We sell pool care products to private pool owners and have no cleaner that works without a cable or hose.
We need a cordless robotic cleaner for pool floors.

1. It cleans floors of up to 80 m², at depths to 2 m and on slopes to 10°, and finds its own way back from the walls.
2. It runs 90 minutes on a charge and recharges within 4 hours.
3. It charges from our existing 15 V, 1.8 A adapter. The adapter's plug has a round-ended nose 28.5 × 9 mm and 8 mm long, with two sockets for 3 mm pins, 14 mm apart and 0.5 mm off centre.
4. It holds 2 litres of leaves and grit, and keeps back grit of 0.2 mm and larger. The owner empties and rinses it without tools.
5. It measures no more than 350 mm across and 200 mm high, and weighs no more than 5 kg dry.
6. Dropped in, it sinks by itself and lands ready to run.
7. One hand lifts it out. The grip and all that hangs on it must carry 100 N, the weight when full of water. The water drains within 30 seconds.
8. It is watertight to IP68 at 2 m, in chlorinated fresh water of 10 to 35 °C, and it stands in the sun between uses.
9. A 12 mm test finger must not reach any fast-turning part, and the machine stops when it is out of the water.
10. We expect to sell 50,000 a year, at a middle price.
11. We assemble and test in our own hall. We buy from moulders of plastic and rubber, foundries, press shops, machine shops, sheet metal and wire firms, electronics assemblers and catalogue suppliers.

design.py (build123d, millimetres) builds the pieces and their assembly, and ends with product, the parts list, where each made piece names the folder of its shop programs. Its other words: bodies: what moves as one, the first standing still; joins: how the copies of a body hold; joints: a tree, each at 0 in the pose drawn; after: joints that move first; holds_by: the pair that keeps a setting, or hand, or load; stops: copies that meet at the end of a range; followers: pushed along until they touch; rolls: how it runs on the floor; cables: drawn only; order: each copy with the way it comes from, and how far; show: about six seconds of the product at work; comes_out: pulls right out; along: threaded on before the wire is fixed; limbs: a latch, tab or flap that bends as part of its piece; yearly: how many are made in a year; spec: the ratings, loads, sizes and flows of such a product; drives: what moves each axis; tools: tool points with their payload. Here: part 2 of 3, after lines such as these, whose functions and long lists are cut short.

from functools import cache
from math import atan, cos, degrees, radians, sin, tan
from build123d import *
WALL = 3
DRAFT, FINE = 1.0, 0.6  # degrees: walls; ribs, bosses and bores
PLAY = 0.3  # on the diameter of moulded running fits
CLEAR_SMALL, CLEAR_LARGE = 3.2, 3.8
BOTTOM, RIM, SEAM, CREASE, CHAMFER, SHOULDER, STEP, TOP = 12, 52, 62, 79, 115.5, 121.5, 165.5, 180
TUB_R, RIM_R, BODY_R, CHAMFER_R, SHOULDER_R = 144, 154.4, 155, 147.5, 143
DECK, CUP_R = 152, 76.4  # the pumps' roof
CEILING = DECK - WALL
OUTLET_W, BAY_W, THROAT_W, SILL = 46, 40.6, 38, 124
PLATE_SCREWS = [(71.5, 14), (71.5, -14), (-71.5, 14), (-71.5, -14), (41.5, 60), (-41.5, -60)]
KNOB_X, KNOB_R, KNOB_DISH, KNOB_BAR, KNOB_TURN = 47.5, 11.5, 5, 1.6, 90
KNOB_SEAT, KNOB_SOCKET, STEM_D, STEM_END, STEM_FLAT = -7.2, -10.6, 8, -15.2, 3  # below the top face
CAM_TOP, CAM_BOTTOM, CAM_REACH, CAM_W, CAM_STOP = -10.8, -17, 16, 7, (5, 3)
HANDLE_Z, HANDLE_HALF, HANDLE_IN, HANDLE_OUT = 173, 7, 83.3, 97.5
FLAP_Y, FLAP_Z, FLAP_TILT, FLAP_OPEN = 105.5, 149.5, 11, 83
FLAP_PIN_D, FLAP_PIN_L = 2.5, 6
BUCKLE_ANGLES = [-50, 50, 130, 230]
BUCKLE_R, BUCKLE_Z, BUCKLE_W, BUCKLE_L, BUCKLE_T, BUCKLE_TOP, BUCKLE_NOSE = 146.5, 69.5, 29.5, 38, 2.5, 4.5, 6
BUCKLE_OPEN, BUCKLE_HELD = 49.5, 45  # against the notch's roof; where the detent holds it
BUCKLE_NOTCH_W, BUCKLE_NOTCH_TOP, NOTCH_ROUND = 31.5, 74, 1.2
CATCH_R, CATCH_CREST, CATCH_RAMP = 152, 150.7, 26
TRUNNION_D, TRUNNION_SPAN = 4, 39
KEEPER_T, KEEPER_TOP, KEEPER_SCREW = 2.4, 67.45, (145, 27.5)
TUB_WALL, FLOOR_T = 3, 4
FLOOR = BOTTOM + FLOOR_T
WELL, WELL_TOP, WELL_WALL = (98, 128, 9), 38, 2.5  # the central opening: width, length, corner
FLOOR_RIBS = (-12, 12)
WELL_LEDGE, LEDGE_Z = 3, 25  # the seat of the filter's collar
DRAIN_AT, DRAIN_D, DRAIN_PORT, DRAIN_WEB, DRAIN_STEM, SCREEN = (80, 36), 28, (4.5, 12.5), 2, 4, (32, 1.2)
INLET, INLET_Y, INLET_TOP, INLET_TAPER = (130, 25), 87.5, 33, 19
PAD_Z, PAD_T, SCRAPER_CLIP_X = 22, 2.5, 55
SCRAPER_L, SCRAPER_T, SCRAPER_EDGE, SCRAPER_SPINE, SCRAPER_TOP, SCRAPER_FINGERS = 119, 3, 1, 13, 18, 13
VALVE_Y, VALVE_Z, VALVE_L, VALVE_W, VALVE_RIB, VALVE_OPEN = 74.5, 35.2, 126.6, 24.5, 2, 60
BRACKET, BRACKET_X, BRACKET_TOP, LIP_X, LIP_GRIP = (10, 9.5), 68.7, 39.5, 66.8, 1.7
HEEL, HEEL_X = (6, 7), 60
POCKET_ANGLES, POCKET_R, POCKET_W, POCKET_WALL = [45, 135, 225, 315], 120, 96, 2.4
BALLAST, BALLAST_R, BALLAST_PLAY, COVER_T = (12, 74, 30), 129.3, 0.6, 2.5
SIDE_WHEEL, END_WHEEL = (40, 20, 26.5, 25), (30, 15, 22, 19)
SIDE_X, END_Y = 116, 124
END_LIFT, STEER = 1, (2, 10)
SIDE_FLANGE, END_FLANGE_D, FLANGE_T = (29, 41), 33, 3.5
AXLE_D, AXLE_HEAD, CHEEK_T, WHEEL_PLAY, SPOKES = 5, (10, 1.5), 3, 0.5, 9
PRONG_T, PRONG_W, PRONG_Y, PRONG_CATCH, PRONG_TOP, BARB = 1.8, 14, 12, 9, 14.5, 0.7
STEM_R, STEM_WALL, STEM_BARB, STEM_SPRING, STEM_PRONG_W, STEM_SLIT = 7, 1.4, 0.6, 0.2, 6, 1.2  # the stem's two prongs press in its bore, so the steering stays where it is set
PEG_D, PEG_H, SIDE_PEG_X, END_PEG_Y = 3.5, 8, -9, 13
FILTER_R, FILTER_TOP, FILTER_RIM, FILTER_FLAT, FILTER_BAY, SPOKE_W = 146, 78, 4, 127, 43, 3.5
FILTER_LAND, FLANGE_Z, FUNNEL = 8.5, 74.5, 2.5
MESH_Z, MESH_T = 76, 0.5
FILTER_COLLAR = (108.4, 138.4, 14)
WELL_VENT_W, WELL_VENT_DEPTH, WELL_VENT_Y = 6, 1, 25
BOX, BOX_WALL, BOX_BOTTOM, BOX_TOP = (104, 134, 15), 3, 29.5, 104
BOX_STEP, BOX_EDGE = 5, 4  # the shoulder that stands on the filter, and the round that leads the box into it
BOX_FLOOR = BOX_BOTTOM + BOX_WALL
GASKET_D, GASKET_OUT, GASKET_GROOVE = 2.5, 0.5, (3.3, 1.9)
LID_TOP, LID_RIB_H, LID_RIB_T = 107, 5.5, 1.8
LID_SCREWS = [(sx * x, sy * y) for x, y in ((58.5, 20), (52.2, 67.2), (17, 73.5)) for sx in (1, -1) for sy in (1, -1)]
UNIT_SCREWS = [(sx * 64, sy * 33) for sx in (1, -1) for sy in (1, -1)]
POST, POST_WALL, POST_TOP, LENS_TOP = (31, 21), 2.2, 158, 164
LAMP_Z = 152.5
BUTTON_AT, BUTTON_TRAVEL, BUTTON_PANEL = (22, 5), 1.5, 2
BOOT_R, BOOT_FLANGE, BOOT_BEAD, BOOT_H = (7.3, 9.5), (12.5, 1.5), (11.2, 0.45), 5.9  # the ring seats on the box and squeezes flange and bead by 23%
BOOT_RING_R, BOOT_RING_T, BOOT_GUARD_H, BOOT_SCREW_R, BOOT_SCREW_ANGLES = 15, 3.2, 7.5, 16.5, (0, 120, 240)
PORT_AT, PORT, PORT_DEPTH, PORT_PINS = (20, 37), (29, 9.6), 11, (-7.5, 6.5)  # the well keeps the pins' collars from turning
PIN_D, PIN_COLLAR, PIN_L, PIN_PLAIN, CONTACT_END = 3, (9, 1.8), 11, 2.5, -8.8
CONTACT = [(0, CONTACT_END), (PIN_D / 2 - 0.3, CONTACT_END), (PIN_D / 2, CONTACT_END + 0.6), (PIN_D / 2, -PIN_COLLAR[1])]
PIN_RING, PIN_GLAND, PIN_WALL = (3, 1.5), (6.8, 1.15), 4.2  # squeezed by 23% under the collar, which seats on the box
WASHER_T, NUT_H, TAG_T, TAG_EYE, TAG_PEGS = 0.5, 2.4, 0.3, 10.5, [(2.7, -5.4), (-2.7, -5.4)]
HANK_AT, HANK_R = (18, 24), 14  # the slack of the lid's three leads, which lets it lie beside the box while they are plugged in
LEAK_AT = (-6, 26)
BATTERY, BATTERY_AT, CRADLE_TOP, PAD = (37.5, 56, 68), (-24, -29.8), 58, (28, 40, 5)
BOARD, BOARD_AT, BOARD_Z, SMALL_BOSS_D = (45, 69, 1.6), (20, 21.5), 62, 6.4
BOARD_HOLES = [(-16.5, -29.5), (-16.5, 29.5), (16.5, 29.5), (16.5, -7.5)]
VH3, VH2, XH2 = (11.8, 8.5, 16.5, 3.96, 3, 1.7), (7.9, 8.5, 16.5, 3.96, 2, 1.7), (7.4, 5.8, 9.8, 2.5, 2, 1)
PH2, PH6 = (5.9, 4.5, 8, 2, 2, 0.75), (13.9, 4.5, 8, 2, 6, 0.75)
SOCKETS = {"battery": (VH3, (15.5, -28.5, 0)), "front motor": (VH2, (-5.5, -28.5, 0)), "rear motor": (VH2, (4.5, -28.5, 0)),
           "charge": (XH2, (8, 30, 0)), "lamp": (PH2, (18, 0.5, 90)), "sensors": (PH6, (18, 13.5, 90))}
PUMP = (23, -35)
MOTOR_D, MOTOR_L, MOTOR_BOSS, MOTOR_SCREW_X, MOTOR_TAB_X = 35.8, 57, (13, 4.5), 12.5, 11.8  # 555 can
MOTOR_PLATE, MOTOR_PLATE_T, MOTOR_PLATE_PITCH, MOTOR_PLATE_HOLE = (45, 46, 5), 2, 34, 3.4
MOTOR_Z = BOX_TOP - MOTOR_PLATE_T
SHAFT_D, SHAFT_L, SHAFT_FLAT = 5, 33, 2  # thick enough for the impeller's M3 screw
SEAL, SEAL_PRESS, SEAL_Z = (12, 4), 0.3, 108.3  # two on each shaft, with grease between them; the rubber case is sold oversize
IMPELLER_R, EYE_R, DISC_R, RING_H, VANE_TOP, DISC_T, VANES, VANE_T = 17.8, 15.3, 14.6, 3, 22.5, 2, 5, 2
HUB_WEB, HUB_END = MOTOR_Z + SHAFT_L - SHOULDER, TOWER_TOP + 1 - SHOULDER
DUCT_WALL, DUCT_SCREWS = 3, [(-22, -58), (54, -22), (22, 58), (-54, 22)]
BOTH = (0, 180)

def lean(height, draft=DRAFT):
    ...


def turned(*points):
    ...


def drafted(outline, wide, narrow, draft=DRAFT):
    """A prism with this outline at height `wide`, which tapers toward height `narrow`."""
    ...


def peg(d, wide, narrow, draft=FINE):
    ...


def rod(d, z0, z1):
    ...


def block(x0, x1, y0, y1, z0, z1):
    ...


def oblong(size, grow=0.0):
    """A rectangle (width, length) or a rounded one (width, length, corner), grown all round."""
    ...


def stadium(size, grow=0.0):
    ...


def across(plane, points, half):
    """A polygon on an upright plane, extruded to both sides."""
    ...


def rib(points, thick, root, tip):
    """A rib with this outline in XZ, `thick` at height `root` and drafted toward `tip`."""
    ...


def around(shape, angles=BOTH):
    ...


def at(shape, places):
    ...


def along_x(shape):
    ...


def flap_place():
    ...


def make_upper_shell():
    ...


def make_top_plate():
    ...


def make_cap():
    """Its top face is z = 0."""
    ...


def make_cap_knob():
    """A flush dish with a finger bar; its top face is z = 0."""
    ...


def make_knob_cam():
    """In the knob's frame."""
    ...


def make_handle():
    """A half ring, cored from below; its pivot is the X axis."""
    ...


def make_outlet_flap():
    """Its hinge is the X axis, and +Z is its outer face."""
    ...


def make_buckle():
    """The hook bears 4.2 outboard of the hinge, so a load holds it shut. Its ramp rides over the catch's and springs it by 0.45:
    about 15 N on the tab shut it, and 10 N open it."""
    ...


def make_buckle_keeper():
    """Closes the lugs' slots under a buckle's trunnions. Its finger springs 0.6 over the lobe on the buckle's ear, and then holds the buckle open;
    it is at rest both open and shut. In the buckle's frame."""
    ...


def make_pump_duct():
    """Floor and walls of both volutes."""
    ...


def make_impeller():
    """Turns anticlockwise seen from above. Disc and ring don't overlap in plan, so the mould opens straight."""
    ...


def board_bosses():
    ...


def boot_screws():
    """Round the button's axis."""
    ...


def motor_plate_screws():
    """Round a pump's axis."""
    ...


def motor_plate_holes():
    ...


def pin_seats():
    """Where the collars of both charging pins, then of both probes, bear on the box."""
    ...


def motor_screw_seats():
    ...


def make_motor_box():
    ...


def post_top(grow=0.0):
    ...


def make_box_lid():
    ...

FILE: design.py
@cache
def make_motor_plate():
    """The motor is screwed to it, metal on metal, and, bedded in thermal paste, it spreads the motor's heat over the wet lid."""
    with BuildPart() as plate:
        with BuildSketch():
            RectangleRounded(*MOTOR_PLATE)
            Circle(MOTOR_BOSS[0] / 2 + 0.1, mode=Mode.SUBTRACT)
            with Locations(*motor_plate_holes()):
                Circle(MOTOR_PLATE_HOLE / 2, mode=Mode.SUBTRACT)
        extrude(amount=MOTOR_PLATE_T)
    return plate.part


@cache
def make_lid_gasket():
    """A round cord, drawn free; the lid squeezes it by a quarter"""
    with BuildPart() as gasket:
        with BuildSketch(Plane.XZ):
            with Locations((BOX[0] / 2 + GASKET_OUT, 0)):
                Circle(GASKET_D / 2)
        sweep(path=oblong(BOX, GASKET_OUT).wire())
    return gasket.part


@cache
def make_lamp_lens():
    """Closes the post, and holds the lamp in a socket."""
    with BuildPart() as lens:
        add(drafted(post_top(), POST_TOP, LENS_TOP))
        fillet(lens.faces().sort_by(Axis.Z)[-1].edges(), 2)
        add(drafted(post_top(-POST_WALL - 0.12), POST_TOP, POST_TOP - 3, FINE))
        add(drafted(post_top(-POST_WALL - 1.5), POST_TOP - 3, LENS_TOP - 2), mode=Mode.SUBTRACT)
        add(peg(7.8, LENS_TOP - 2, LAMP_Z + 1))
        add(peg(5.2, LAMP_Z + 1, LENS_TOP - 2, 0.55), mode=Mode.SUBTRACT)
    return lens.part


@cache
def make_button_boot():
    """Its bead is drawn free; z = 0 is the box's underside. The crown is 2 thick, so that the water's 2 N can't work the button."""
    (inner, outer), (flange_r, flange_t), (bead_r, bead_h) = BOOT_R, BOOT_FLANGE, BOOT_BEAD
    with BuildPart() as boot:
        add(turned((0, -BOOT_H), (outer - 1.5, -BOOT_H), (outer - 0.1, 1.2 - BOOT_H), (outer, -flange_t), (flange_r, -flange_t), (flange_r, 0),
                   (bead_r + 0.7, 0), (bead_r + 0.25, bead_h), (bead_r - 0.25, bead_h), (bead_r - 0.7, 0),
                   (inner, 0), (inner - 0.1, 2.6 - BOOT_H), (inner - 0.7, 2 - BOOT_H), (2.2, 2 - BOOT_H), (2, -3.6), (0, -3.6)))
    return boot.part


@cache
def make_boot_ring():
    """Clamps the boot's flange, and stands proud of its crown."""
    bore, (flange_r, flange_t) = BOOT_R[1] + 0.3, BOOT_FLANGE
    with BuildSketch() as plan:
        Circle(BOOT_RING_R)
        with Locations(*boot_screws()):
            Circle(3.5)
    with BuildPart() as ring:
        add(drafted(plan.sketch, 0, -BOOT_RING_T))
        add(peg(2 * bore + 4.8, -BOOT_RING_T, -BOOT_GUARD_H, DRAFT))
        add(turned((0, 0), (flange_r + 0.5, 0), (flange_r + 0.4, -flange_t), (bore + 0.3, -flange_t), (bore, -flange_t - 0.3), (bore + 0.3, -BOOT_GUARD_H), (0, -BOOT_GUARD_H)), mode=Mode.SUBTRACT)
        add(at(peg(CLEAR_SMALL + 0.1, 0, -BOOT_RING_T), boot_screws()), mode=Mode.SUBTRACT)
    return ring.part


@cache
def make_port_plug():
    """A hollow bung with a pull tab; z = 0 is the box's underside."""
    with BuildPart() as plug:
        with BuildSketch():
            add(stadium(PORT, 2.8))
            with Locations((0, 7)):
                SlotOverall(17, 8, rotation=90)
        extrude(amount=-2)
        extrude(stadium(PORT, 0.3), amount=8)
        chamfer(plug.faces().sort_by(Axis.Z)[-1].edges(), 0.8)
        extrude(stadium(PORT, -1.9), amount=8, mode=Mode.SUBTRACT)
    return plug.part


def stud_pin():
    """Goes in from the water's side. Its M3 shank is plain inside the O-ring; z = 0 is the face of the collar that bears on the box."""
    r, (flats, collar_h) = PIN_D / 2, PIN_COLLAR
    with BuildPart() as pin:
        add(turned((0, 0), (r, 0), (r, PIN_L - 0.3), (r - 0.3, PIN_L), (0, PIN_L)))
        with BuildSketch():
            RegularPolygon(flats / 2, 6, major_radius=False)
        extrude(amount=-collar_h)
    return pin.part


@cache
def make_charging_pin():
    with BuildPart() as pin:
        add([stud_pin(), turned(*CONTACT, (0, -PIN_COLLAR[1]))])
    return pin.part


@cache
def make_water_probe():
    with BuildPart() as pin:
        add(stud_pin())
    return pin.part


@cache
def make_battery_pad():
    """Drawn free; the lid squeezes it by 30%"""
    with BuildPart() as pad:
        with BuildSketch():
            RectangleRounded(PAD[0], PAD[1], 4)
        extrude(amount=PAD[2])
    return pad.part


@cache
def make_main_board():
    with BuildPart() as board:
        with BuildSketch():
            RectangleRounded(BOARD[0], BOARD[1], 4)
            with Locations(*BOARD_HOLES):
                Circle(CLEAR_SMALL / 2, mode=Mode.SUBTRACT)
            for (*_, pitch, ways, hole), (x, y, angle) in SOCKETS.values():
                with Locations(Location((x, y), angle)), GridLocations(pitch, 1, ways, 1):
                    Circle(hole / 2, mode=Mode.SUBTRACT)
        extrude(amount=BOARD[2])
    return board.part


# Filter

def buckle_bay(grow=0.0):
    """What the filter leaves free behind a buckle."""
    with BuildSketch() as bay:
        Polygon((FILTER_FLAT - grow, -FILTER_BAY - grow), (BODY_R, -FILTER_BAY - 5 - grow), (BODY_R, FILTER_BAY + 5 + grow), (FILTER_FLAT - grow, FILTER_BAY + grow), align=None)
    return bay.sketch


def filter_outline(inset=0.0):
    with BuildSketch() as outline:
        Circle(FILTER_R - inset)
        add(around(buckle_bay(inset), POCKET_ANGLES), mode=Mode.SUBTRACT)
    return outline.sketch


@cache
def make_filter_mesh():
    with BuildPart() as mesh:
        with BuildSketch(Plane.XY.offset(MESH_Z)):
            add(filter_outline(FILTER_RIM))
            add(oblong(FILTER_COLLAR, -1.2), mode=Mode.SUBTRACT)
        extrude(amount=MESH_T)
    return mesh.part


@cache
def make_post_mesh():
    """Keeps grit out of the gap round the lamp's post, and lets the deck drain. Cut 0.3 tight, so that its edge turns up against the post; drawn flat."""
    with BuildPart() as ring:
        with BuildSketch(Plane.XY.offset(DECK)):
            add(stadium(POST, 5))
            add(stadium(POST, 0.05 - lean(DECK - LID_TOP)), mode=Mode.SUBTRACT)
        extrude(amount=MESH_T)
    return ring.part


def filter_panes(rim):
    with BuildSketch() as panes:
        add(filter_outline(rim))
        add(oblong(FILTER_COLLAR), mode=Mode.SUBTRACT)
        for angle in (0, 52, 90, 128):
            Rectangle(2 * FILTER_R, SPOKE_W, rotation=angle, mode=Mode.SUBTRACT)
    return panes.sketch


@cache
def make_filter_frame():
    """Its rim lies between the tub's wall and the shell's curtain, its collar between the chassis's ledge and the motor box's shoulder."""
    opening = 0.2 - BOX_STEP
    with BuildPart() as frame:
        add(drafted(filter_outline(), FILTER_TOP, SEAM, FINE))
        add(drafted(filter_panes(FILTER_RIM), SEAM, FLANGE_Z, FINE), mode=Mode.SUBTRACT)
        add(drafted(filter_panes(FILTER_LAND), SEAM, FILTER_TOP, FINE), mode=Mode.SUBTRACT)
        # The collar slips over the chassis's central wall, and a funnel in its flange leads the motor box in
        add(drafted(oblong(FILTER_COLLAR, -0.1), SEAM, LEDGE_Z, FINE))
        add(drafted(oblong(FILTER_COLLAR, -2.4), LEDGE_Z, FLANGE_Z, FINE), mode=Mode.SUBTRACT)
        add(drafted(oblong(BOX, opening), FILTER_TOP - FUNNEL, FLANGE_Z), mode=Mode.SUBTRACT)
        add(drafted(oblong(BOX, opening + FUNNEL), FILTER_TOP, FILTER_TOP - FUNNEL, 45), mode=Mode.SUBTRACT)
        # Two notches lead the central opening's air out under the box's shoulder, so that the water rises to the probes
        for x, depth in ((BOX[0] / 2 + opening, FILTER_TOP - FLANGE_Z), (BOX[0] / 2, WELL_VENT_DEPTH)):
            add(around(Pos(x, WELL_VENT_Y) * drafted(oblong((WELL_VENT_W, WELL_VENT_W)), FILTER_TOP, FILTER_TOP - depth)), mode=Mode.SUBTRACT)
        add(make_filter_mesh(), mode=Mode.SUBTRACT)
    return frame.part


# Chassis

def tub(inset=0.0):
    return turned((0, BOTTOM), (TUB_R - inset, BOTTOM), (TUB_R + 1.5 - inset, SEAM), (0, SEAM))


def side_socket(grow=0.0):
    return Pos(SIDE_X + 13, 0) * oblong((60, SIDE_FLANGE[1] + 3, 11), grow)


def end_socket(grow=0.0):
    return Pos(0, END_Y + 12.5) * Rot(0, 0, 90) * stadium((60, END_FLANGE_D + 2), grow)


def seat_z(wheel):
    """The height of a fork's flange."""
    return wheel[0] / 2 + wheel[2] + (END_LIFT if wheel == END_WHEEL else 0)


def pocket_outline(grow=0.0):
    return Pos(POCKET_R + 15, 0) * oblong((30, POCKET_W, 4), grow)


def bracket_windows():
    """Let the mould reach up under the lips that keep the inlet plates' trunnions in; the trunnions fill their only way into the tub."""
    r, flare, outer = (TRUNNION_D + PLAY) / 2, lean(VALVE_Z - BOTTOM, FINE), LIP_X + 4.5
    with BuildPart() as window:
        with BuildSketch(Plane.YZ):
            with Locations((0, VALVE_Z)):
                Circle(r)
            Polygon((-r - flare, BOTTOM), (r + flare, BOTTOM), (r, VALVE_Z), (-r, VALVE_Z), align=None)
        extrude(amount=outer + 1)
        add(across(Plane.XZ, [(LIP_X - 0.3, BOTTOM), (outer + 0.3, BOTTOM), (outer, BRACKET_TOP), (LIP_X, BRACKET_TOP)], 5), mode=Mode.INTERSECT)
    return [copy for y in (VALVE_Y, -VALVE_Y) for copy in around(Pos(0, y) * window.part)]


def heel_stop():
    """A buttress on the inlet's wall, on whose slope the open plate's heel lands."""
    slope = [(Pos(VALVE_Y, VALVE_Z) * Rot(0, 0, VALVE_OPEN) * Pos(-reach, -VALVE_RIB)).position for reach in (1.5, HEEL[1])]
    (y0, z0), (y1, z1) = [(p.X, p.Y) for p in slope]
    return Rot(0, 0, 90) * rib([(y0 + 1, FLOOR), (y0 + 1, z0), (y0, z0), (y1, z1), (y1 - lean(z1 - FLOOR), FLOOR)], 2.6, FLOOR, INLET_TOP)


def drain():
    """The room of one drain: a grille for the valve under the floor, and a sump over it for the valve's bulb."""
    with BuildPart() as room:
        with BuildSketch(Plane.XY.offset(BOTTOM)):
            Circle(DRAIN_PORT[1])
            Circle(DRAIN_PORT[0], mode=Mode.SUBTRACT)
            for angle in (0, 90):
                Rectangle(DRAIN_D, 2.5, rotation=angle, mode=Mode.SUBTRACT)
            Circle(DRAIN_STEM / 2)
        extrude(amount=DRAIN_WEB)
        add([peg(DRAIN_D, FLOOR, BOTTOM + DRAIN_WEB), peg(SCREEN[0] + 0.2, FLOOR + SCREEN[1], FLOOR)])
    return Pos(*DRAIN_AT) * room.part


@cache
def make_chassis():
    side_z, end_z, cover_z = seat_z(SIDE_WHEEL), seat_z(END_WHEEL), SEAM - COVER_T
    inside, seat_r = TUB_R - TUB_WALL, (TRUNNION_D + PLAY) / 2
    with BuildPart() as pocket:
        add(drafted(pocket_outline(), FLOOR, cover_z, FINE))
        add(drafted(pocket_outline(0.5 - POCKET_WALL - 0.4), cover_z, FLOOR, FINE), mode=Mode.SUBTRACT)
        add(at(drafted(oblong((10, 2)), FLOOR, FLOOR + 15, FINE), [(POCKET_R + 6, side * (BALLAST[1] / 2 + 1 + BALLAST_PLAY)) for side in (1, -1)]))
        add(tub(TUB_WALL / 2), mode=Mode.INTERSECT)
    with BuildPart() as chassis:
        add(turned((0, BOTTOM), (TUB_R - 1.5, BOTTOM), (TUB_R, BOTTOM + 1.5), (TUB_R + 1.2, RIM), (RIM_R - 0.7, RIM), (RIM_R - 0.2, RIM + 0.5), (RIM_R, SEAM - 0.5), (RIM_R - 0.5, SEAM),
                   (RIM_R - 2.7, SEAM), (RIM_R - 2.9, RIM + TUB_WALL), (TUB_R + 1.3, RIM + TUB_WALL), (TUB_R + 1.1, SEAM), (inside + 1.6, SEAM), (inside, FLOOR), (0, FLOOR)))
        # Ribs in the rim's channel, and the buckles' catches
        add(around(Pos(148.5, 0) * drafted(oblong((8, 1.8)), RIM + 1, SEAM - 1), [a + q for q in (0, 90, 180, 270) for a in (0, 27, 63)]))
        add(around(Pos(CATCH_R - 1.2, 0) * drafted(oblong((3, BUCKLE_NOTCH_W + 5)), RIM + 1, SEAM), BUCKLE_ANGLES))
        add(around(Pos(CATCH_R + 5, 0) * drafted(oblong((10, BUCKLE_NOTCH_W)), RIM, SEAM, FINE), BUCKLE_ANGLES), mode=Mode.SUBTRACT)
        ramp = [(CATCH_CREST, RIM), (CATCH_CREST + 2, RIM), (CATCH_CREST + 2, RIM + 2 * tan(radians(CATCH_RAMP)))]
        add(around(across(Plane.XZ, ramp, BUCKLE_W / 2), BUCKLE_ANGLES), mode=Mode.SUBTRACT)
        add(around(pocket.part, POCKET_ANGLES))
        # Ribs that stiffen the floor from the central wall to the side wheels
        add([copy for y in FLOOR_RIBS for copy in around(Pos(74, y) * drafted(oblong((48, 2.2)), FLOOR, FLOOR + 9, FINE))])
        # The central opening, with a ledge for the filter's collar and a finger notch in each long wall
        add(drafted(oblong(WELL, WELL_WALL), BOTTOM, WELL_TOP, FINE))
        add(drafted(oblong(WELL, WELL_WALL + WELL_LEDGE), BOTTOM, LEDGE_Z, FINE))
        add(drafted(oblong(WELL), BOTTOM, WELL_TOP, FINE), mode=Mode.SUBTRACT)
        add(drafted(oblong(WELL, WELL_LEDGE), BOTTOM, PAD_Z, FINE), mode=Mode.SUBTRACT)
        add(across(Plane.YZ, [(-20, WELL_TOP), (20, WELL_TOP), (14, WELL_TOP - 7), (-14, WELL_TOP - 7)], WELL[0] / 2 + 5), mode=Mode.SUBTRACT)
        # Two screened drains empty it in about 20 s when it is lifted out
        add(around(Pos(*DRAIN_AT) * peg(SCREEN[0] + 4, FLOOR, FLOOR + SCREEN[1])))
        add(around(drain()), mode=Mode.SUBTRACT)
        # Raised inlets, with brackets for their plates and pads for the scrapers' clips
        inlet = Pos(0, INLET_Y)
        neck = -lean(PAD_Z - BOTTOM, INLET_TAPER)
        add(around(inlet * drafted(oblong((*INLET, 4), WELL_WALL + 0.2), BOTTOM, PAD_Z, INLET_TAPER)))
        add(around(inlet * drafted(oblong((*INLET, 4), WELL_WALL + 0.2 + neck), PAD_Z, INLET_TOP, FINE)))
        for side in (1, -1):
            add(around(Pos(side * BRACKET_X, VALVE_Y) * drafted(oblong(BRACKET), FLOOR, BRACKET_TOP, FINE)) + around(Pos(side * HEEL_X, 0) * heel_stop()))
        add(around(inlet * drafted(oblong(INLET), BOTTOM, PAD_Z, INLET_TAPER)), mode=Mode.SUBTRACT)
        add(around(inlet * drafted(oblong(INLET, neck + 0.15), INLET_TOP, PAD_Z, FINE)), mode=Mode.SUBTRACT)
        with BuildSketch(Plane.YZ):
            with Locations((VALVE_Y, VALVE_Z), (-VALVE_Y, VALVE_Z)):
                Circle(seat_r)
                Polygon((-seat_r, 0), (seat_r, 0), (seat_r + 0.05, 3), (seat_r + 1, 5), (-seat_r - 1, 5), (-seat_r - 0.05, 3), align=None)
        extrude(amount=LIP_X + 0.1, both=True, mode=Mode.SUBTRACT)
        lead_in = across(Plane.XZ, [(LIP_X, BRACKET_TOP - 1.4), (LIP_X + 1.4, BRACKET_TOP), (LIP_X, BRACKET_TOP)], seat_r)
        add([copy for y in (VALVE_Y, -VALVE_Y) for copy in around(Pos(0, y) * lead_in)] + bracket_windows(), mode=Mode.SUBTRACT)
        with BuildSketch(Plane.XY.offset(PAD_Z)):
            with Locations(*[(x, y) for x in (SCRAPER_CLIP_X, -SCRAPER_CLIP_X) for y in (INLET_Y, -INLET_Y)]):
                Rectangle(15, 20)
                Rectangle(5.2, SCRAPER_T + 0.2, mode=Mode.SUBTRACT)
        extrude(amount=PAD_T)
        # Wheel sockets
        for socket, z in ((side_socket, side_z), (end_socket, end_z)):
            add(around(drafted(socket(WELL_WALL), BOTTOM, z + TUB_WALL, FINE) & tub(TUB_WALL / 2)))
            add(around(drafted(socket(), BOTTOM, z, FINE) & peg(2 * inside + 0.8, BOTTOM, z)), mode=Mode.SUBTRACT)
        for side in (1, -1):
            add(around(Pos(SIDE_X, side * (PRONG_Y + 1.2)) * drafted(oblong((PRONG_W + 3, 2.6)), side_z + 1, side_z + PRONG_CATCH, FINE)))
            add(around(Pos(SIDE_X, side * (PRONG_Y - 1.85)) * drafted(oblong((PRONG_W + 0.6, 3.9)), side_z + PRONG_CATCH, side_z, FINE)), mode=Mode.SUBTRACT)
        add(around(Pos(SIDE_X + SIDE_PEG_X, 0) * rod(PEG_D + 0.2, side_z, side_z + TUB_WALL)), mode=Mode.SUBTRACT)
        stem = Pos(0, END_Y)
        add(around(stem * peg(2 * STEM_R + 5, end_z + 1, end_z + PRONG_CATCH)))
        add(around(stem * turned((0, end_z), (STEM_R + 0.8, end_z), (STEM_R + 0.1, end_z + 1), (STEM_R, end_z + PRONG_CATCH), (0, end_z + PRONG_CATCH))), mode=Mode.SUBTRACT)
        with BuildSketch(Plane.XY.offset(end_z)):
            for half in BOTH:
                with BuildLine(mode=Mode.PRIVATE):
                    path = CenterArc((0, END_Y * cos(radians(half))), END_PEG_Y, half - 90 + STEER[0] + 0.4, STEER[1] - STEER[0] - 0.8)
                SlotArc(path, PEG_D + 0.2)
        extrude(amount=TUB_WALL, mode=Mode.SUBTRACT)
    return chassis.part


@cache
def make_ballast():
    """Sawn from flat bar."""
    with BuildPart() as bar:
        Box(*BALLAST, align=(Align.CENTER, Align.CENTER, Align.MIN))
    return bar.part


@cache
def make_ballast_cover():
    """Closes a wall pocket on a bead of adhesive."""
    under = SEAM - COVER_T
    with BuildPart() as cover:
        with BuildSketch(Plane.XY.offset(under)):
            add(pocket_outline())
            Circle(TUB_R - TUB_WALL + 1.3, mode=Mode.INTERSECT)
        extrude(amount=COVER_T)
        add(at(drafted(oblong((12, 1.8)), under, FLOOR + BALLAST[2] + BALLAST_PLAY, FINE), [(BALLAST_R - 0.4, y) for y in (25, -25)]))
    return cover.part


@cache
def make_inlet_plate():
    """A non-return flap, bowed by hand to clip in; its hinge is the X axis. Its heels stop it before it can fall over backward."""
    under, half, r, end = INLET_TOP - VALVE_Z, VALVE_L / 2, TRUNNION_D / 2, LIP_X + LIP_GRIP
    with BuildPart() as plate:
        add(block(-half, half, 0, VALVE_W, under, VALVE_RIB))
        with BuildSketch():
            with Locations((0, VALVE_W / 2 + 0.2)), GridLocations(VALVE_L / 3 - 0.6, 1, 3, 1):
                RectangleRounded(VALVE_L / 3 - 2.6, VALVE_W - 4.4, 1)
        extrude(amount=VALVE_RIB, mode=Mode.SUBTRACT)
        add(at(drafted(oblong((22, 2.4)), 0, VALVE_RIB + 3), [(x, VALVE_W - 3) for x in (38, -38)]))
        add(at(block(-HEEL[0] / 2, HEEL[0] / 2, -HEEL[1], 0, -VALVE_RIB, VALVE_RIB), [(HEEL_X, 0), (-HEEL_X, 0)]))
        add(along_x(turned((0, -end), (r - 0.5, -end), (r, 0.5 - end), (r, end - 0.5), (r - 0.5, end), (0, end))))
    return plate.part


@cache
def make_scraper():
    """A rubber comb with a barbed clip at each end; it lies in XY, with Y for the height above the floor."""
    x, catch, half = SCRAPER_CLIP_X, PAD_Z + PAD_T, SCRAPER_L / 2
    with BuildPart() as scraper:
        with BuildSketch():
            Polygon((0, SCRAPER_EDGE), (half, SCRAPER_EDGE), (half, PAD_Z), (x + 2.5, PAD_Z), (x + 2.5, catch), (x + 3.3, catch), (x + 2, catch + 3.5), (x - 2, catch + 3.5),
                    (x - 3.3, catch), (x - 2.5, catch), (x - 2.5, PAD_Z), (x - 4.5, PAD_Z), (x - 6, SCRAPER_TOP), (0, SCRAPER_TOP), align=None)
            mirror(about=Plane.YZ)
            with GridLocations(SCRAPER_L / SCRAPER_FINGERS, 1, SCRAPER_FINGERS - 1, 1):
                SlotOverall(22, 1.3, rotation=90, mode=Mode.SUBTRACT)
        extrude(amount=SCRAPER_T / 2, both=True)
        for side in (1, -1):  # the fingers taper below the spine
            add(across(Plane.YZ, [(0, side * 0.6), (SCRAPER_SPINE - 1, side * 1), (SCRAPER_SPINE, side * SCRAPER_T / 2), (0, side * SCRAPER_T / 2)], half), mode=Mode.SUBTRACT)
    return scraper.part


# Wheels: the axle is the X axis of a fork, and the Z axis of a wheel

def fork_half(wheel):
    return wheel[1] / 2 + WHEEL_PLAY + CHEEK_T


def cheeks(wheel):
    _, width, drop, wide = wheel
    root, low, outer, inner = drop - FLANGE_T, -wide / 2, fork_half(wheel), width / 2 + WHEEL_PLAY
    up, down = lean(root, 0.55), lean(low, 0.55)
    with BuildPart() as pair:
        with BuildSketch(Plane.YZ):
            Circle(wide / 2)
            Polygon((-wide / 2, 0), (wide / 2, 0), (wide / 2 + lean(root), root), (-wide / 2 - lean(root), root), align=None)
            Circle((AXLE_D - 0.08) / 2, mode=Mode.SUBTRACT)
        extrude(amount=outer + 1, both=True)
        add(around(across(Plane.XZ, [(inner - up, root), (outer + up, root), (outer - down, low), (inner + down, low)], wide)), mode=Mode.INTERSECT)
    return pair.part


def side_window():
    """Lets the mould reach under a prong's barb."""
    drop = SIDE_WHEEL[2]
    return across(Plane.YZ, [(PRONG_Y - 0.14, drop - FLANGE_T), (PRONG_Y + 2.4, drop - FLANGE_T), (PRONG_Y + 2, drop + PRONG_CATCH + 0.1), (PRONG_Y, drop + PRONG_CATCH + 0.1)], PRONG_W / 2)


@cache
def make_side_fork():
    drop = SIDE_WHEEL[2]
    catch, top, back = drop + PRONG_CATCH + 0.1, drop + PRONG_TOP, PRONG_Y - PRONG_T
    with BuildPart() as prong:
        add(across(Plane.YZ, [(back - 0.2, drop), (PRONG_Y + BARB, drop), (PRONG_Y + BARB, catch + 1), (PRONG_Y - 0.6, top), (back, top)], PRONG_W))
        with BuildSketch(Plane.XZ) as face:
            Polygon((-PRONG_W / 2, drop), (PRONG_W / 2, drop), (PRONG_W / 2 - 0.2, top), (0.2 - PRONG_W / 2, top), align=None)
            fillet(face.vertices().group_by(Axis.Y)[-1], 3)
        extrude(amount=20, both=True, mode=Mode.INTERSECT)
    with BuildPart() as fork:
        add(drafted(oblong((*SIDE_FLANGE, 6)), drop, drop - FLANGE_T))
        add(cheeks(SIDE_WHEEL))
        add(around(prong.part))
        add(around(side_window()), mode=Mode.SUBTRACT)
        add(Pos(SIDE_PEG_X, 0) * peg(PEG_D, drop, drop + PEG_H))
    return fork.part


def stem_window():
    """Lets the mould reach under the split stem's barbs."""
    drop = END_WHEEL[2]
    catch = drop + PRONG_CATCH + 0.1
    return turned((STEM_R - 0.05, drop - FLANGE_T), (STEM_R + 2.4, drop - FLANGE_T), (STEM_R + 2, catch), (STEM_R + STEM_SPRING, catch)) & block(-STEM_PRONG_W / 2 - 0.2, STEM_PRONG_W / 2 + 0.2, -12, 12, 0, catch)


@cache
def make_end_fork():
    drop = END_WHEEL[2]
    catch, top, bore = drop + PRONG_CATCH + 0.1, drop + PRONG_TOP, STEM_R - STEM_WALL
    with BuildPart() as stem:
        add(turned((bore - 0.2, drop), (STEM_R + STEM_BARB, drop), (STEM_R + STEM_BARB, catch + 1), (STEM_R - 0.6, top), (bore, top)))
        add(drafted(oblong((STEM_PRONG_W, 30)), drop, top), mode=Mode.INTERSECT)
    # Beside the prongs, two stiff sectors take the side loads
    with BuildPart() as guides:
        add(turned((bore - 0.2, drop), (STEM_R - 0.05, drop), (STEM_R - 0.15, catch - 2), (STEM_R - 0.7, catch - 1), (bore, catch - 1)))
        add(drafted(oblong((STEM_PRONG_W + 2 * STEM_SLIT + 0.3, 30)), catch, drop), mode=Mode.SUBTRACT)
    with BuildPart() as fork:
        add(peg(END_FLANGE_D, drop, drop - FLANGE_T, DRAFT))
        add(cheeks(END_WHEEL) & peg(END_FLANGE_D - 0.4, drop, -drop))
        add([stem.part, guides.part])
        add(stem_window(), mode=Mode.SUBTRACT)
        add(Pos(0, -END_PEG_Y) * peg(PEG_D, drop, drop + PEG_H))
    return fork.part


def spoked_wheel(wheel):
    r, half, bore, hub, web, tread = wheel[0] / 2, wheel[1] / 2, (AXLE_D + PLAY) / 2, AXLE_D, 1.1, 2.4
    slope = lean(half)
    with BuildPart() as part:
        add(turned((bore, 0), (r, 0), (r - slope, half - 1), (r - 1, half - 0.3), (r - tread, half - 0.3), (r - tread - slope, web), (hub + slope, web), (hub, half), (bore + 0.4, half), (bore + lean(half, 0.55), half - 0.3)))
        add(around(Pos((hub + r - tread) / 2, 0) * drafted(oblong((r - tread - hub + 1.6, 1.6)), web, half - 1.5, FINE), range(0, 360, 360 // SPOKES)))
        mirror(about=Plane.XY)
    return part.part


@cache
def make_side_wheel():
    return spoked_wheel(SIDE_WHEEL)


@cache
def make_end_wheel():
    return spoked_wheel(END_WHEEL)


def axle(wheel):
    """Headed, and knurled where it is pressed into the cheek; z = 0 is under the head."""
    r, length, (head_d, head_h) = AXLE_D / 2, 2 * fork_half(wheel) + 1, AXLE_HEAD
    with BuildPart() as pin:
        add(turned((0, -length), (r - 0.5, -length), (r, 0.8 - length), (r, 0), (head_d / 2, 0), (head_d / 2, head_h - 0.5), (head_d / 2 - 1, head_h), (0, head_h)))
    return pin.part


@cache
def make_side_axle():
    return axle(SIDE_WHEEL)


@cache
def make_end_axle():
    return axle(END_WHEEL)


# Bought parts

@cache
def make_motor():
    """555 can; the front face is z = 0, with the standard 13 boss and two M3 holes 25 apart."""
    with BuildPart() as motor:
        add(rod(MOTOR_D, 7 - MOTOR_L, 0))
        fillet(motor.faces().sort_by(Axis.Z)[-1].edges(), 0.9)
        add([rod(MOTOR_D - 1, -MOTOR_L, 7 - MOTOR_L), rod(MOTOR_BOSS[0], -MOTOR_L - 3, MOTOR_BOSS[1])])
        add(around(Pos(MOTOR_TAB_X, 0) * block(-0.25, 0.25, -1.8, 1.8, -MOTOR_L - 6, -MOTOR_L)))
        add([rod(SHAFT_D + 0.04, -MOTOR_L + 4, MOTOR_BOSS[1]), *around(Pos(MOTOR_SCREW_X, 0) * rod(3, -6, 0))], mode=Mode.SUBTRACT)
    return motor.part


@cache
def make_motor_shaft():
    with BuildPart() as shaft:
        add(rod(SHAFT_D, -MOTOR_L + 4.1, SHAFT_L))
        chamfer(shaft.edges().sort_by(Axis.Z)[-1], 0.4)
        add([block(SHAFT_FLAT, 5, -5, 5, SHAFT_L - HUB_WEB + RING_H - 0.5, SHAFT_L), rod(3, SHAFT_L - 8, SHAFT_L)], mode=Mode.SUBTRACT)
    return shaft.part


@cache
def make_shaft_seal():
    """The open side, with its spring, faces the water at +Z."""
    r, outer, w = SHAFT_D / 2, (SEAL[0] + SEAL_PRESS) / 2, SEAL[1]
    return turned((r + 0.8, 0), (outer - 0.3, 0), (outer, 0.4), (outer, w), (outer - 0.9, w), (outer - 1, 1.1), (r + 1.3, 1.1), (r + 1.4, w - 0.2), (r + 0.8, w - 0.2), (r - 0.25, 2.9), (r + 0.7, 1.1))


@cache
def make_battery():
    """Six 18650 cells, upright in a sleeve."""
    with BuildPart() as pack:
        with BuildSketch():
            RectangleRounded(BATTERY[0], BATTERY[1], 9.3)
        extrude(amount=BATTERY[2])
        fillet(pack.faces().filter_by(Axis.Z).edges(), 1)
    return pack.part


@cache
def make_button_body():
    with BuildPart() as body:
        add(turned((0, -18), (5, -18), (5, -12), (6, -12), (6, 0), (7, 0), (7, 0.7), (6.2, 1.5), (4.6, 1.5), (4.6, -2.5), (0, -2.5)))
        add(around(block(2.25, 2.75, -1.1, 1.1, -23, -18)))
    return body.part


@cache
def make_button():
    return rod(9, -1, 3.5)


@cache
def make_button_nut():
    with BuildPart() as nut:
        with BuildSketch(Plane.XY.offset(-BUTTON_PANEL)):
            RegularPolygon(7, 6, major_radius=False)
            Circle(6.04, mode=Mode.SUBTRACT)
        extrude(amount=-3)
    return nut.part

@cache
def make_lamp():
    with BuildPart() as lamp:
        add([rod(5.8, 0, 1), rod(5, 1, 6.1), block(-1.5, 1.5, -0.25, 0.25, -4, 0)])
        with Locations((0, 0, 6.1)):
            Sphere(2.5)
    return lamp.part


@cache
def make_leak_sensor():
    return block(-4, 4, -10, 10, 0, 1)


@cache
def connector(size):
    """A header with its keyed plug in it."""
    w, d, h, pitch, ways, _ = size
    with BuildPart() as pair:
        add([block(-w / 2, w / 2, -d / 2, d / 2, 0, 0.6 * h), block(0.4 - w / 2, w / 2 - 0.4, 0.4 - d / 2, d / 2 - 0.8, 0, h)])
        add(block(-w / 5, w / 5, 0, d / 2, 0, 0.85 * h))
        with GridLocations(pitch, 1, ways, 1):
            add(drafted(oblong((pitch / 4, pitch / 4)), 0, -3.4))
    return pair.part


@cache
def make_drain_valve():
    """An umbrella that lies on the floor's underside, z = 0, without preload."""
    r, stem = DRAIN_D / 2, DRAIN_STEM / 2
    return turned((0, -2), (4, -1.9), (r, -0.5), (r, 0), (r - 1.4, 0), (stem + 1.5, -0.8), (stem + 1.5, 0), (stem, 0), (stem, DRAIN_WEB),
                  (stem + 0.7, DRAIN_WEB), (stem + 0.7, DRAIN_WEB + 0.5), (stem - 0.6, DRAIN_WEB + 1.8), (0, DRAIN_WEB + 1.8))


@cache
def make_drain_screen():
    (d, rim), clear = SCREEN, DRAIN_D / 2
    return turned((0, rim / 2 - 0.15), (clear, rim / 2 - 0.15), (clear, 0), (d / 2, 0), (d / 2, rim), (clear, rim), (clear, rim / 2 + 0.15), (0, rim / 2 + 0.15))


@cache
def make_pin_washer():
    return turned((1.6, 0), (3.5, 0), (3.5, WASHER_T), (1.6, WASHER_T))


@cache
def make_pin_nut():
    with BuildPart() as nut:
        with BuildSketch():
            RegularPolygon(2.75, 6, major_radius=False)
            Circle(PIN_D / 2, mode=Mode.SUBTRACT)
        extrude(amount=NUT_H)
    return nut.part


@cache
def make_solder_tag():
    with BuildPart() as tag:
        with BuildSketch():
            Circle(2.75)
            SlotCenterPoint((TAG_EYE / 2, 0), (TAG_EYE, 0), 3)
            Circle(1.6, mode=Mode.SUBTRACT)
            with Locations((TAG_EYE, 0)):
                Circle(0.7, mode=Mode.SUBTRACT)
        extrude(amount=TAG_T)
    return tag.part


@cache
def pan_screw(d, length, head_d, head_h, point):
    with BuildPart() as screw:
        add(turned((0, -length), (max(d / 2 - 0.5 * point, 0.3), -length), (d / 2, point - length), (d / 2, 0), (head_d / 2, 0), (head_d / 2, 0.55 * head_h), (head_d / 3, head_h), (0, head_h)))
        with BuildSketch(Plane.XY.offset(head_h)):
            Rectangle(head_d / 2, 0.7)
            Rectangle(0.7, head_d / 2)
        extrude(amount=-head_h / 2, mode=Mode.SUBTRACT)
    return screw.part


def small_screw(length):
    return pan_screw(2.9, length, 5.5, 2.4, 2.3)


def large_screw(length):
    return pan_screw(3.5, length, 6.6, 2.9, 2.8)


def make_impeller_screw():
    return pan_screw(3, 8, 5.6, 2.4, 0.4)


@cache
def make_motor_screw():
    with BuildPart() as screw:
        add(turned((0, -6), (1.3, -6), (1.5, -5.6), (1.5, 0), (3.45, 0), (3.45, 0.6), (2.6, 0.7), (1.4, 1.65), (0, 1.65)))
        with BuildSketch(Plane.XY.offset(1.65)):
            RegularPolygon(1, 6, major_radius=False)
        extrude(amount=-1.1, mode=Mode.SUBTRACT)
    return screw.part


@cache
def o_ring(size):
    return Solid.make_torus(sum(size) / 2, size[1] / 2)


@cache
def make_flap_pin():
    # Three ridges, 2.7 across, bite into the cheek along the outer half; drawn plain
    r = FLAP_PIN_D / 2
    return turned((0, 0), (r - 0.25, 0), (r, 0.25), (r, FLAP_PIN_L - 0.25), (r - 0.25, FLAP_PIN_L), (0, FLAP_PIN_L))


@cache
def make_knob_ring():
    return Solid.make_torus(STEM_D / 2 + 0.75, 0.75)


# Where the pieces stand

UP = Rot(180, 0, 0)  # a screw that is driven upward
SIDES = [Rot(0, 0, angle) for angle in BOTH]
PUMPS = [side * Pos(*PUMP) for side in SIDES]
KNOBS = [side * Pos(KNOB_X, 0, TOP) for side in SIDES]
BUCKLES = [Rot(0, 0, angle) * Pos(BUCKLE_R, 0, BUCKLE_Z) for angle in BUCKLE_ANGLES]
POCKETS = [Rot(0, 0, angle) for angle in POCKET_ANGLES]
SIDE_FORKS = [side * Pos(SIDE_X, 0, SIDE_WHEEL[0] / 2) for side in SIDES]
END_FORKS = [side * Pos(0, END_Y, END_WHEEL[0] / 2 + END_LIFT) * Rot(0, 0, STEER[0]) for side in SIDES]
BUTTON = Pos(*BUTTON_AT, BOX_BOTTOM) * UP
PLUGS = {name: Pos(*BOARD_AT, BOARD_Z) * Pos(x, y, BOARD[2]) * Rot(0, 0, angle) for name, (_, (x, y, angle)) in SOCKETS.items()}
TAGS = [seat * Pos(0, 0, PIN_WALL + WASHER_T + NUT_H) * Rot(0, 0, angle) for seat, angle in zip(pin_seats(), (-90, -90, 0, 0))]

if __name__ == "__main__":
    assembly = Compound(children=[
        Location() * make_chassis(),  # Chassis-1
        *[place * Pos(BALLAST_R, 0, FLOOR) * make_ballast() for place in POCKETS],  # Ballast
        *[place * make_ballast_cover() for place in POCKETS],  # Ballast cover
        *[place * make_side_fork() for place in SIDE_FORKS],  # Side fork
        *[place * Rot(0, 90, 0) * make_side_wheel() for place in SIDE_FORKS],  # Side wheel
        *[place * Pos(fork_half(SIDE_WHEEL), 0) * Rot(0, 90, 0) * make_side_axle() for place in SIDE_FORKS],  # Side axle
        *[place * make_end_fork() for place in END_FORKS],  # End fork
        *[place * Rot(0, 90, 0) * make_end_wheel() for place in END_FORKS],  # End wheel
        *[place * Pos(fork_half(END_WHEEL), 0) * Rot(0, 90, 0) * make_end_axle() for place in END_FORKS],  # End axle
        *[side * Pos(0, INLET_Y) * Rot(90, 0, 0) * make_scraper() for side in SIDES],  # Scraper
        *[side * Pos(0, VALVE_Y, VALVE_Z) * make_inlet_plate() for side in SIDES],  # Inlet plate
        *[side * Pos(*DRAIN_AT, BOTTOM) * make_drain_valve() for side in SIDES],  # Drain valve
        *[side * Pos(*DRAIN_AT, FLOOR) * make_drain_screen() for side in SIDES],  # Drain screen
        Location() * make_filter_frame(),  # Filter frame-1
        Location() * make_filter_mesh(),  # Filter mesh-1
        Location() * make_upper_shell(),  # Upper shell-1
        Location() * make_post_mesh(),  # Post mesh-1
        Location() * make_top_plate(),  # Top plate-1
        *[Pos(x, y, STEP - WALL) * UP * large_screw(13) for x, y in PLATE_SCREWS],  # Plate screw
        Pos(0, 0, HANDLE_Z) * make_handle(),  # Handle-1
        Pos(0, 0, TOP) * make_cap(),  # Cap-1
        *[place * make_cap_knob() for place in KNOBS],  # Cap knob
        *[place * make_knob_cam() for place in KNOBS],  # Knob cam
        *[place * Pos(0, 0, KNOB_SEAT - 1.15) * make_knob_ring() for place in KNOBS],  # Knob ring
        *[place * Pos(0, 0, CAM_BOTTOM) * UP * small_screw(9.5) for place in KNOBS],  # Cam screw
        *[side * flap_place() * make_outlet_flap() for side in SIDES],  # Outlet flap
        *[side * Pos(0, -FLAP_Y, FLAP_Z) * end * Pos(OUTLET_W / 2, 0) * Rot(0, -90, 0) * make_flap_pin() for side in SIDES for end in SIDES],  # Flap pin
        *[place * make_buckle() for place in BUCKLES],  # Buckle
        *[place * make_buckle_keeper() for place in BUCKLES],  # Buckle keeper
        *[place * Pos(KEEPER_SCREW[0], side * KEEPER_SCREW[1], KEEPER_TOP - KEEPER_T) * UP * large_screw(13)
          for place in [Rot(0, 0, angle) for angle in BUCKLE_ANGLES] for side in (1, -1)],  # Keeper screw
        Location() * make_pump_duct(),  # Pump duct-1
        *[Pos(x, y, CEILING - 2.5) * UP * large_screw(13) for x, y in DUCT_SCREWS],  # Duct screw
        Location() * make_motor_box(),  # Motor box-1
        Location() * make_box_lid(),  # Box lid-1
        Pos(0, 0, BOX_TOP - GASKET_GROOVE[1] + GASKET_D / 2) * make_lid_gasket(),  # Lid gasket-1
        *[Pos(x, y, LID_TOP) * small_screw(13) for x, y in LID_SCREWS],  # Lid screw
        *[Pos(x, y, BOX_TOP) * UP * large_screw(16) for x, y in UNIT_SCREWS],  # Unit screw
        *[pump * Pos(0, 0, MOTOR_Z) * make_motor() for pump in PUMPS],  # Motor
        *[pump * Pos(0, 0, MOTOR_Z) * make_motor_shaft() for pump in PUMPS],  # Motor shaft
        *[pump * Pos(0, 0, SEAL_Z + n * SEAL[1]) * make_shaft_seal() for n in (0, 1) for pump in PUMPS],  # Shaft seal
        *[pump * Pos(0, 0, MOTOR_Z) * make_motor_plate() for pump in PUMPS],  # Motor plate
        *[seat * make_motor_screw() for seat in motor_screw_seats()],  # Motor screw
        *[pump * Pos(x, y, MOTOR_Z) * UP * small_screw(9.5) for pump in PUMPS for x, y in motor_plate_screws()],  # Motor plate screw
        *[pump * Pos(0, 0, SHOULDER) * make_impeller() for pump in PUMPS],  # Impeller
        *[pump * Pos(0, 0, SHOULDER + HUB_WEB + 2) * make_impeller_screw() for pump in PUMPS],  # Impeller screw
        Location() * make_lamp_lens(),  # Lamp lens-1
        Pos(0, 0, LAMP_Z) * make_lamp(),  # Status lamp-1
        Pos(*BOARD_AT, BOARD_Z) * make_main_board(),  # Main board-1
        *[Pos(x, y, BOARD_Z + BOARD[2]) * small_screw(9.5) for x, y in board_bosses()],  # Board screw
        PLUGS["battery"] * connector(VH3),  # Battery connector-1
        *[PLUGS[name] * connector(VH2) for name in ("front motor", "rear motor")],  # Power connector
        PLUGS["charge"] * connector(XH2),  # Charge connector-1
        PLUGS["lamp"] * connector(PH2),  # Signal connector-1
        PLUGS["sensors"] * connector(PH6),  # Sensor connector-1
        Pos(*BATTERY_AT, BOX_FLOOR) * make_battery(),  # Battery-1
        Pos(*BATTERY_AT, BOX_FLOOR + BATTERY[2]) * make_battery_pad(),  # Battery pad-1
        BUTTON * make_button_body(),  # Button body-1
        BUTTON * make_button(),  # Button-1
        BUTTON * Pos(0, 0, BUTTON_PANEL - BOX_WALL) * make_button_nut(),  # Button nut-1
        Pos(*BUTTON_AT, BOX_BOTTOM) * make_button_boot(),  # Button boot-1
        Pos(*BUTTON_AT, BOX_BOTTOM) * make_boot_ring(),  # Boot ring-1
        *[Pos(*BUTTON_AT) * Pos(x, y, BOX_BOTTOM - BOOT_RING_T) * UP * small_screw(9.5) for x, y in boot_screws()],  # Boot screw
        *[seat * Pos(0, 0, PIN_GLAND[1] / 2) * o_ring(PIN_RING) for seat in pin_seats()],  # Pin ring
        *[seat * make_charging_pin() for seat in pin_seats()[:2]],  # Charging pin
        Pos(*PORT_AT, BOX_BOTTOM) * make_port_plug(),  # Port plug-1
        *[seat * make_water_probe() for seat in pin_seats()[2:]],  # Water probe
        *[seat * Pos(0, 0, PIN_WALL) * make_pin_washer() for seat in pin_seats()],  # Pin washer
        *[tag * Pos(0, 0, z) * make_pin_nut() for z in (-NUT_H, TAG_T) for tag in TAGS],  # Pin nut
        *[tag * make_solder_tag() for tag in TAGS],  # Solder tag
        Pos(*LEAK_AT, BOX_FLOOR) * make_leak_sensor(),  # Leak sensor-1
    ])


# What it is made of, how it moves, and how it goes together

def point(place, *xyz):
    return [round(v, 3) for v in (place * Pos(*xyz)).position]


def way(place, *xyz):
    return [round(v, 5) for v in (place * Pos(*xyz)).position - place.position]


def copies(piece, count):
    return [f"{piece}-{n}" for n in range(1, count + 1)]


def made(name, material, finish, **more):
    return {name: {"folder": name.lower().replace(" ", "_"), "material": material, "finish": finish, **more}}


def stainless(size, **more):
    return {"bought": size, "material": "stainless steel 316", "finish": "stainless steel", **more}


def locking_screw(kind, length):
    return stainless(f"{kind} M3x{length} with a nylon locking patch", grams=0.6, threads=[{"male": True, "d": 3, "pitch": 0.5, "from": [0, 0, 0], "to": [0, 0, -length]}])


def hinge(name, on, place, axis, **more):
    return {"name": name, "type": "hinge", "on": on, "moves": name, "at": point(place, 0, 0, 0), "axis": way(place, *axis), **more}


def lead(plug, cores):
    """The cores of a plug-in lead in the order of its ways: diameter, colour, and (point, direction) pairs from the part toward the plug."""
    _, _, height, pitch, ways, _ = SOCKETS[plug][0]
    ends = [point(PLUGS[plug], (n - (ways - 1) / 2) * pitch, 0, height) for n in range(ways)]
    return [{"d": d, "finish": f"{colour} plastic", "through": [["top", list(p), list(v)] for p, v in [*route, (end, DOWN)]]} for (d, colour, route), end in zip(cores, ends)]


def over_board(x, y, z):
    """Up through the gap between battery, rear motor and board, and then level."""
    return [((x, y, BOARD_Z - 2), (0, 0, 1)), ((x + 14, y + 8, z), (1, 0.6, 0))]


def jst(kind, ways, amps, grams):
    return {"bought": f"connector JST {kind}, {ways} ways, {amps} A, header with plug", "material": "PA6", "finish": "white plastic", "grams": grams}


def hank(z, first, count):
    """Points a quarter turn apart on a clockwise loop of slack, from the angle `first`."""
    places = [Pos(*HANK_AT, z) * Rot(0, 0, first - 90 * n) for n in range(count)]
    return [(point(place, HANK_R, 0, 0), way(place, 0, -1, 0)) for place in places]


def put(*names, way=(0, 0, 1), travel=30, **more):
    return {"put": [n for name in names for n in ([name] if isinstance(name, str) else name)], "from": list(way), "travel": travel, **more}


GREY, DARK, ORANGE = "#414b56 plastic", "#2f3540 plastic", "#ff9a28 plastic"
DOWN, ENDS, HANDS = (0, 0, -1), ("front", "rear"), ("right", "left")
MOTOR = "brushed DC motor 555, 12 V 22 W, 4500 rpm, with suppression capacitors; ordered with a ground stainless 5 mm shaft with flat and M3 hole"
PUSH_BUTTON = "panel push button 12 mm, momentary, raised, 2 A"
TAB_Z, PACK_END = MOTOR_Z - MOTOR_L - 4, BATTERY_AT[1] + BATTERY[1] / 2
OPEN_BUCKLES = {f"buckle {n}": BUCKLE_HELD for n in (1, 2, 3, 4)}
HEADERS = ["Battery connector-1", *copies("Power connector", 2), "Charge connector-1", "Signal connector-1", "Sensor connector-1"]
STUD_PINS = copies("Charging pin", 2) + copies("Water probe", 2)

product = {
    "name": "Cordless robotic pool cleaner",
    "yearly": 50000,
    "pieces": {
        **made("Chassis", "ASA", GREY), **made("Upper shell", "ASA", GREY), **made("Top plate", "ASA", GREY), **made("Handle", "ASA", ORANGE),
        **made("Cap", "PC", "clear #d8502d"), **made("Cap knob", "PC", "clear #d8502d"), **made("Knob cam", "acetal (POM)", DARK),
        **made("Outlet flap", "acetal (POM)", DARK), **made("Buckle", "acetal (POM)", "#4b5161 plastic"), **made("Buckle keeper", "acetal (POM)", DARK),
        **made("Pump duct", "ABS", DARK), **made("Impeller", "PP-GF30", "black plastic"),
        **made("Motor box", "PC-ABS", DARK), **made("Box lid", "PC-ABS", DARK), **made("Lid gasket", "silicone", "white rubber"),
        **made("Motor plate", "aluminium 5052-H32", "aluminium"), **made("Boot ring", "PC-ABS", DARK),
        **made("Lamp lens", "PC", "#ff6a45 plastic"),
        **made("Main board", "FR4", "green"), **made("Battery pad", "foam", "black foam"),
        **made("Button boot", "silicone", "red rubber"), **made("Port plug", "silicone", "black rubber"),
        **made("Charging pin", "brass C260", "gold"), **made("Water probe", "stainless steel 316", "stainless steel"),
        **made("Filter frame", "PP", "#8d949b plastic"), **made("Filter mesh", "fabric", "white fabric"), **made("Post mesh", "fabric", "white fabric"),  # polyester, 180 micrometres
        **made("Inlet plate", "TPE", "#8d949b plastic"), **made("Scraper", "rubber EPDM", "black rubber"),
        **made("Ballast", "mild steel S235", "black paint"), **made("Ballast cover", "ASA", GREY),
        **made("Side fork", "acetal (POM)", DARK), **made("Side wheel", "acetal (POM)", "#8d949b plastic"), **made("Side axle", "stainless steel 316", "stainless steel"),
        **made("End fork", "acetal (POM)", DARK), **made("End wheel", "acetal (POM)", "#8d949b plastic"), **made("End axle", "stainless steel 316", "stainless steel"),
        "Motor": {"bought": MOTOR, "material": "steel", "finish": "zinc steel", "grams": 217,
                  "threads": [{"male": False, "d": 3, "pitch": 0.5, "from": [x, 0, 0], "to": [x, 0, -5]} for x in (MOTOR_SCREW_X, -MOTOR_SCREW_X)]},
        "Motor shaft": {"bought": MOTOR, "material": "stainless steel 316", "finish": "stainless steel", "grams": 12,
                        "threads": [{"male": False, "d": 3, "pitch": 0.5, "from": [0, 0, SHAFT_L], "to": [0, 0, SHAFT_L - 7]}]},
        "Shaft seal": {"bought": "rotary shaft seal 5 x 12 x 4, FKM, stainless spring, greased", "material": "rubber FKM", "finish": "black rubber", "grams": 0.8},
        "Drain valve": {"bought": "umbrella check valve 28 mm, silicone, for a 4 hole in a 2 seat", "material": "silicone", "finish": "black rubber", "grams": 0.7},
        "Drain screen": stainless("rimmed filter disc 32 mm, woven 316 wire, 180 micrometres", grams=1.5),
        "Battery": {"bought": "lithium-ion battery pack 3S2P 18650, 11.1 V 5000 mAh, with protection board (voltage, current and heat) and thermistor", "material": "plastic", "finish": "blue plastic", "grams": 300},
        "Button body": {"bought": PUSH_BUTTON, "material": "stainless steel 304", "finish": "stainless steel", "grams": 5,
                        "threads": [{"male": True, "d": 12, "pitch": 0.75, "from": [0, 0, 0], "to": [0, 0, -12]}]},
        "Button": {"bought": PUSH_BUTTON, "material": "stainless steel 304", "finish": "stainless steel", "grams": 0.8},
        "Button nut": {"bought": PUSH_BUTTON, "material": "nickel brass", "finish": "nickel", "grams": 1.1,
                       "threads": [{"male": False, "d": 12, "pitch": 0.75, "from": [0, 0, -BUTTON_PANEL], "to": [0, 0, -BUTTON_PANEL - 3]}]},
        "Status lamp": {"bought": "two-colour LED 5 mm, red and green back to back, two leads", "material": "plastic", "finish": "clear", "grams": 0.3},
        "Leak sensor": {"bought": "self-adhesive leak sensor pad 8 x 20, two electrodes", "material": "FR4", "finish": "gold", "grams": 0.4},
        "Battery connector": jst("VH", 3, 10, 1.7), "Power connector": jst("VH", 2, 10, 1.2), "Charge connector": jst("XH", 2, 3, 0.5),
        "Signal connector": jst("PH", 2, 2, 0.3), "Sensor connector": jst("PH", 6, 2, 0.8),
        "Solder tag": {"bought": "solder tag M3, straight", "material": "brass, tinned", "finish": "tinned", "grams": 0.1},
        "Pin washer": stainless("ISO7089 M3"), "Pin nut": stainless("ISO4032 M3"),
        "Knob ring": {"bought": "ORING 8x1.5", "material": "rubber EPDM"},
        "Pin ring": {"bought": "ORING 3x1.5", "material": "rubber EPDM"},
        "Flap pin": stainless("grooved pin DIN 1472 2.5 x 6, half-length grooves", grams=0.2),
        "Plate screw": stainless("TAPPING 3.5x13"), "Keeper screw": stainless("TAPPING 3.5x13"), "Duct screw": stainless("TAPPING 3.5x13"),
        "Unit screw": stainless("TAPPING 3.5x16"), "Lid screw": stainless("TAPPING 2.9x13"), "Cam screw": stainless("TAPPING 2.9x9.5"),
        "Board screw": stainless("TAPPING 2.9x9.5"), "Motor plate screw": stainless("TAPPING 2.9x9.5"), "Boot screw": stainless("TAPPING 2.9x9.5"),
        "Motor screw": locking_screw("flanged button head screw ISO 7380-2", 6), "Impeller screw": locking_screw("pan head screw ISO 7045", 8),
    },
    "bodies": {
        "chassis": ["Chassis-1"],
        "top": ["Upper shell-1", "Post mesh-1", "Top plate-1", "Pump duct-1", "Motor box-1", "Box lid-1", "Lid gasket-1", "Lamp lens-1", "Status lamp-1", "Main board-1", "Battery-1",
                "Battery pad-1", "Button body-1", "Button nut-1", "Button boot-1", "Port plug-1", "Leak sensor-1", "Boot ring-1", *HEADERS, *STUD_PINS,
                *[name for piece, count in (("Plate screw", 6), ("Flap pin", 4), ("Buckle keeper", 4), ("Keeper screw", 8), ("Duct screw", 4), ("Lid screw", 12), ("Unit screw", 4),
                                            ("Motor", 2), ("Shaft seal", 4), ("Motor plate", 2), ("Motor screw", 4), ("Motor plate screw", 8), ("Board screw", 4), ("Boot screw", 3),
                                            ("Pin ring", 4), ("Pin washer", 4), ("Pin nut", 8), ("Solder tag", 4)) for name in copies(piece, count)]],
        "handle": ["Handle-1"],
        "cap": ["Cap-1", *copies("Knob ring", 2)],
        "button": ["Button-1"],
        **{f"buckle {n}": [f"Buckle-{n}"] for n in (1, 2, 3, 4)},
        **{f"{end} pump": [f"Motor shaft-{n}", f"Impeller-{n}", f"Impeller screw-{n}"] for n, end in enumerate(ENDS, 1)},
        **{f"{end} flap": [f"Outlet flap-{n}"] for n, end in enumerate(ENDS, 1)},
        **{f"{end} inlet": [f"Inlet plate-{n}"] for n, end in enumerate(ENDS[::-1], 1)},
        **{f"{end} stem": [f"End fork-{n}", f"End axle-{n}"] for n, end in enumerate(ENDS[::-1], 1)},
        **{f"{end} wheel": [f"End wheel-{n}"] for n, end in enumerate(ENDS[::-1], 1)},
        **{f"{hand} wheel": [f"Side wheel-{n}"] for n, hand in enumerate(HANDS, 1)},
        **{f"{hand} knob": [f"Cap knob-{n}", f"Knob cam-{n}", f"Cam screw-{n}"] for n, hand in enumerate(HANDS, 1)},
    },
    "joins": [
        *[[copy, "Chassis-1", "glue"] for copy in copies("Ballast", 4) + copies("Ballast cover", 4) + copies("Drain screen", 2)],
        *[join for n in (1, 2) for join in (
            [f"Side fork-{n}", "Chassis-1", "snap"], [f"End fork-{n}", "Chassis-1", "snap"], [f"Scraper-{n}", "Chassis-1", "snap"],
            [f"Side axle-{n}", f"Side fork-{n}", "press"], [f"End axle-{n}", f"End fork-{n}", "press"], [f"Drain valve-{n}", "Chassis-1", "snap"])],
        *[[seal, "Box lid-1", "press"] for seal in copies("Shaft seal", 4)],
        *[[pin, "Upper shell-1", "press"] for pin in copies("Flap pin", 4)],
        *[[header, "Main board-1", "solder"] for header in HEADERS],
        ["Filter frame-1", "Filter mesh-1", "overmould"],
        ["Filter frame-1", "Chassis-1", "rests"],  # the shell's curtain and the motor box's shoulder hold it down; it lifts out for rinsing
        ["Post mesh-1", "Upper shell-1", "glue"], ["Lamp lens-1", "Box lid-1", "glue"], ["Status lamp-1", "Lamp lens-1", "glue"], ["Leak sensor-1", "Motor box-1", "glue"], ["Battery pad-1", "Battery-1", "glue"],
        ["Port plug-1", "Motor box-1", "press"],  # pushed in by hand, and pulled out by its tab for charging
    ],
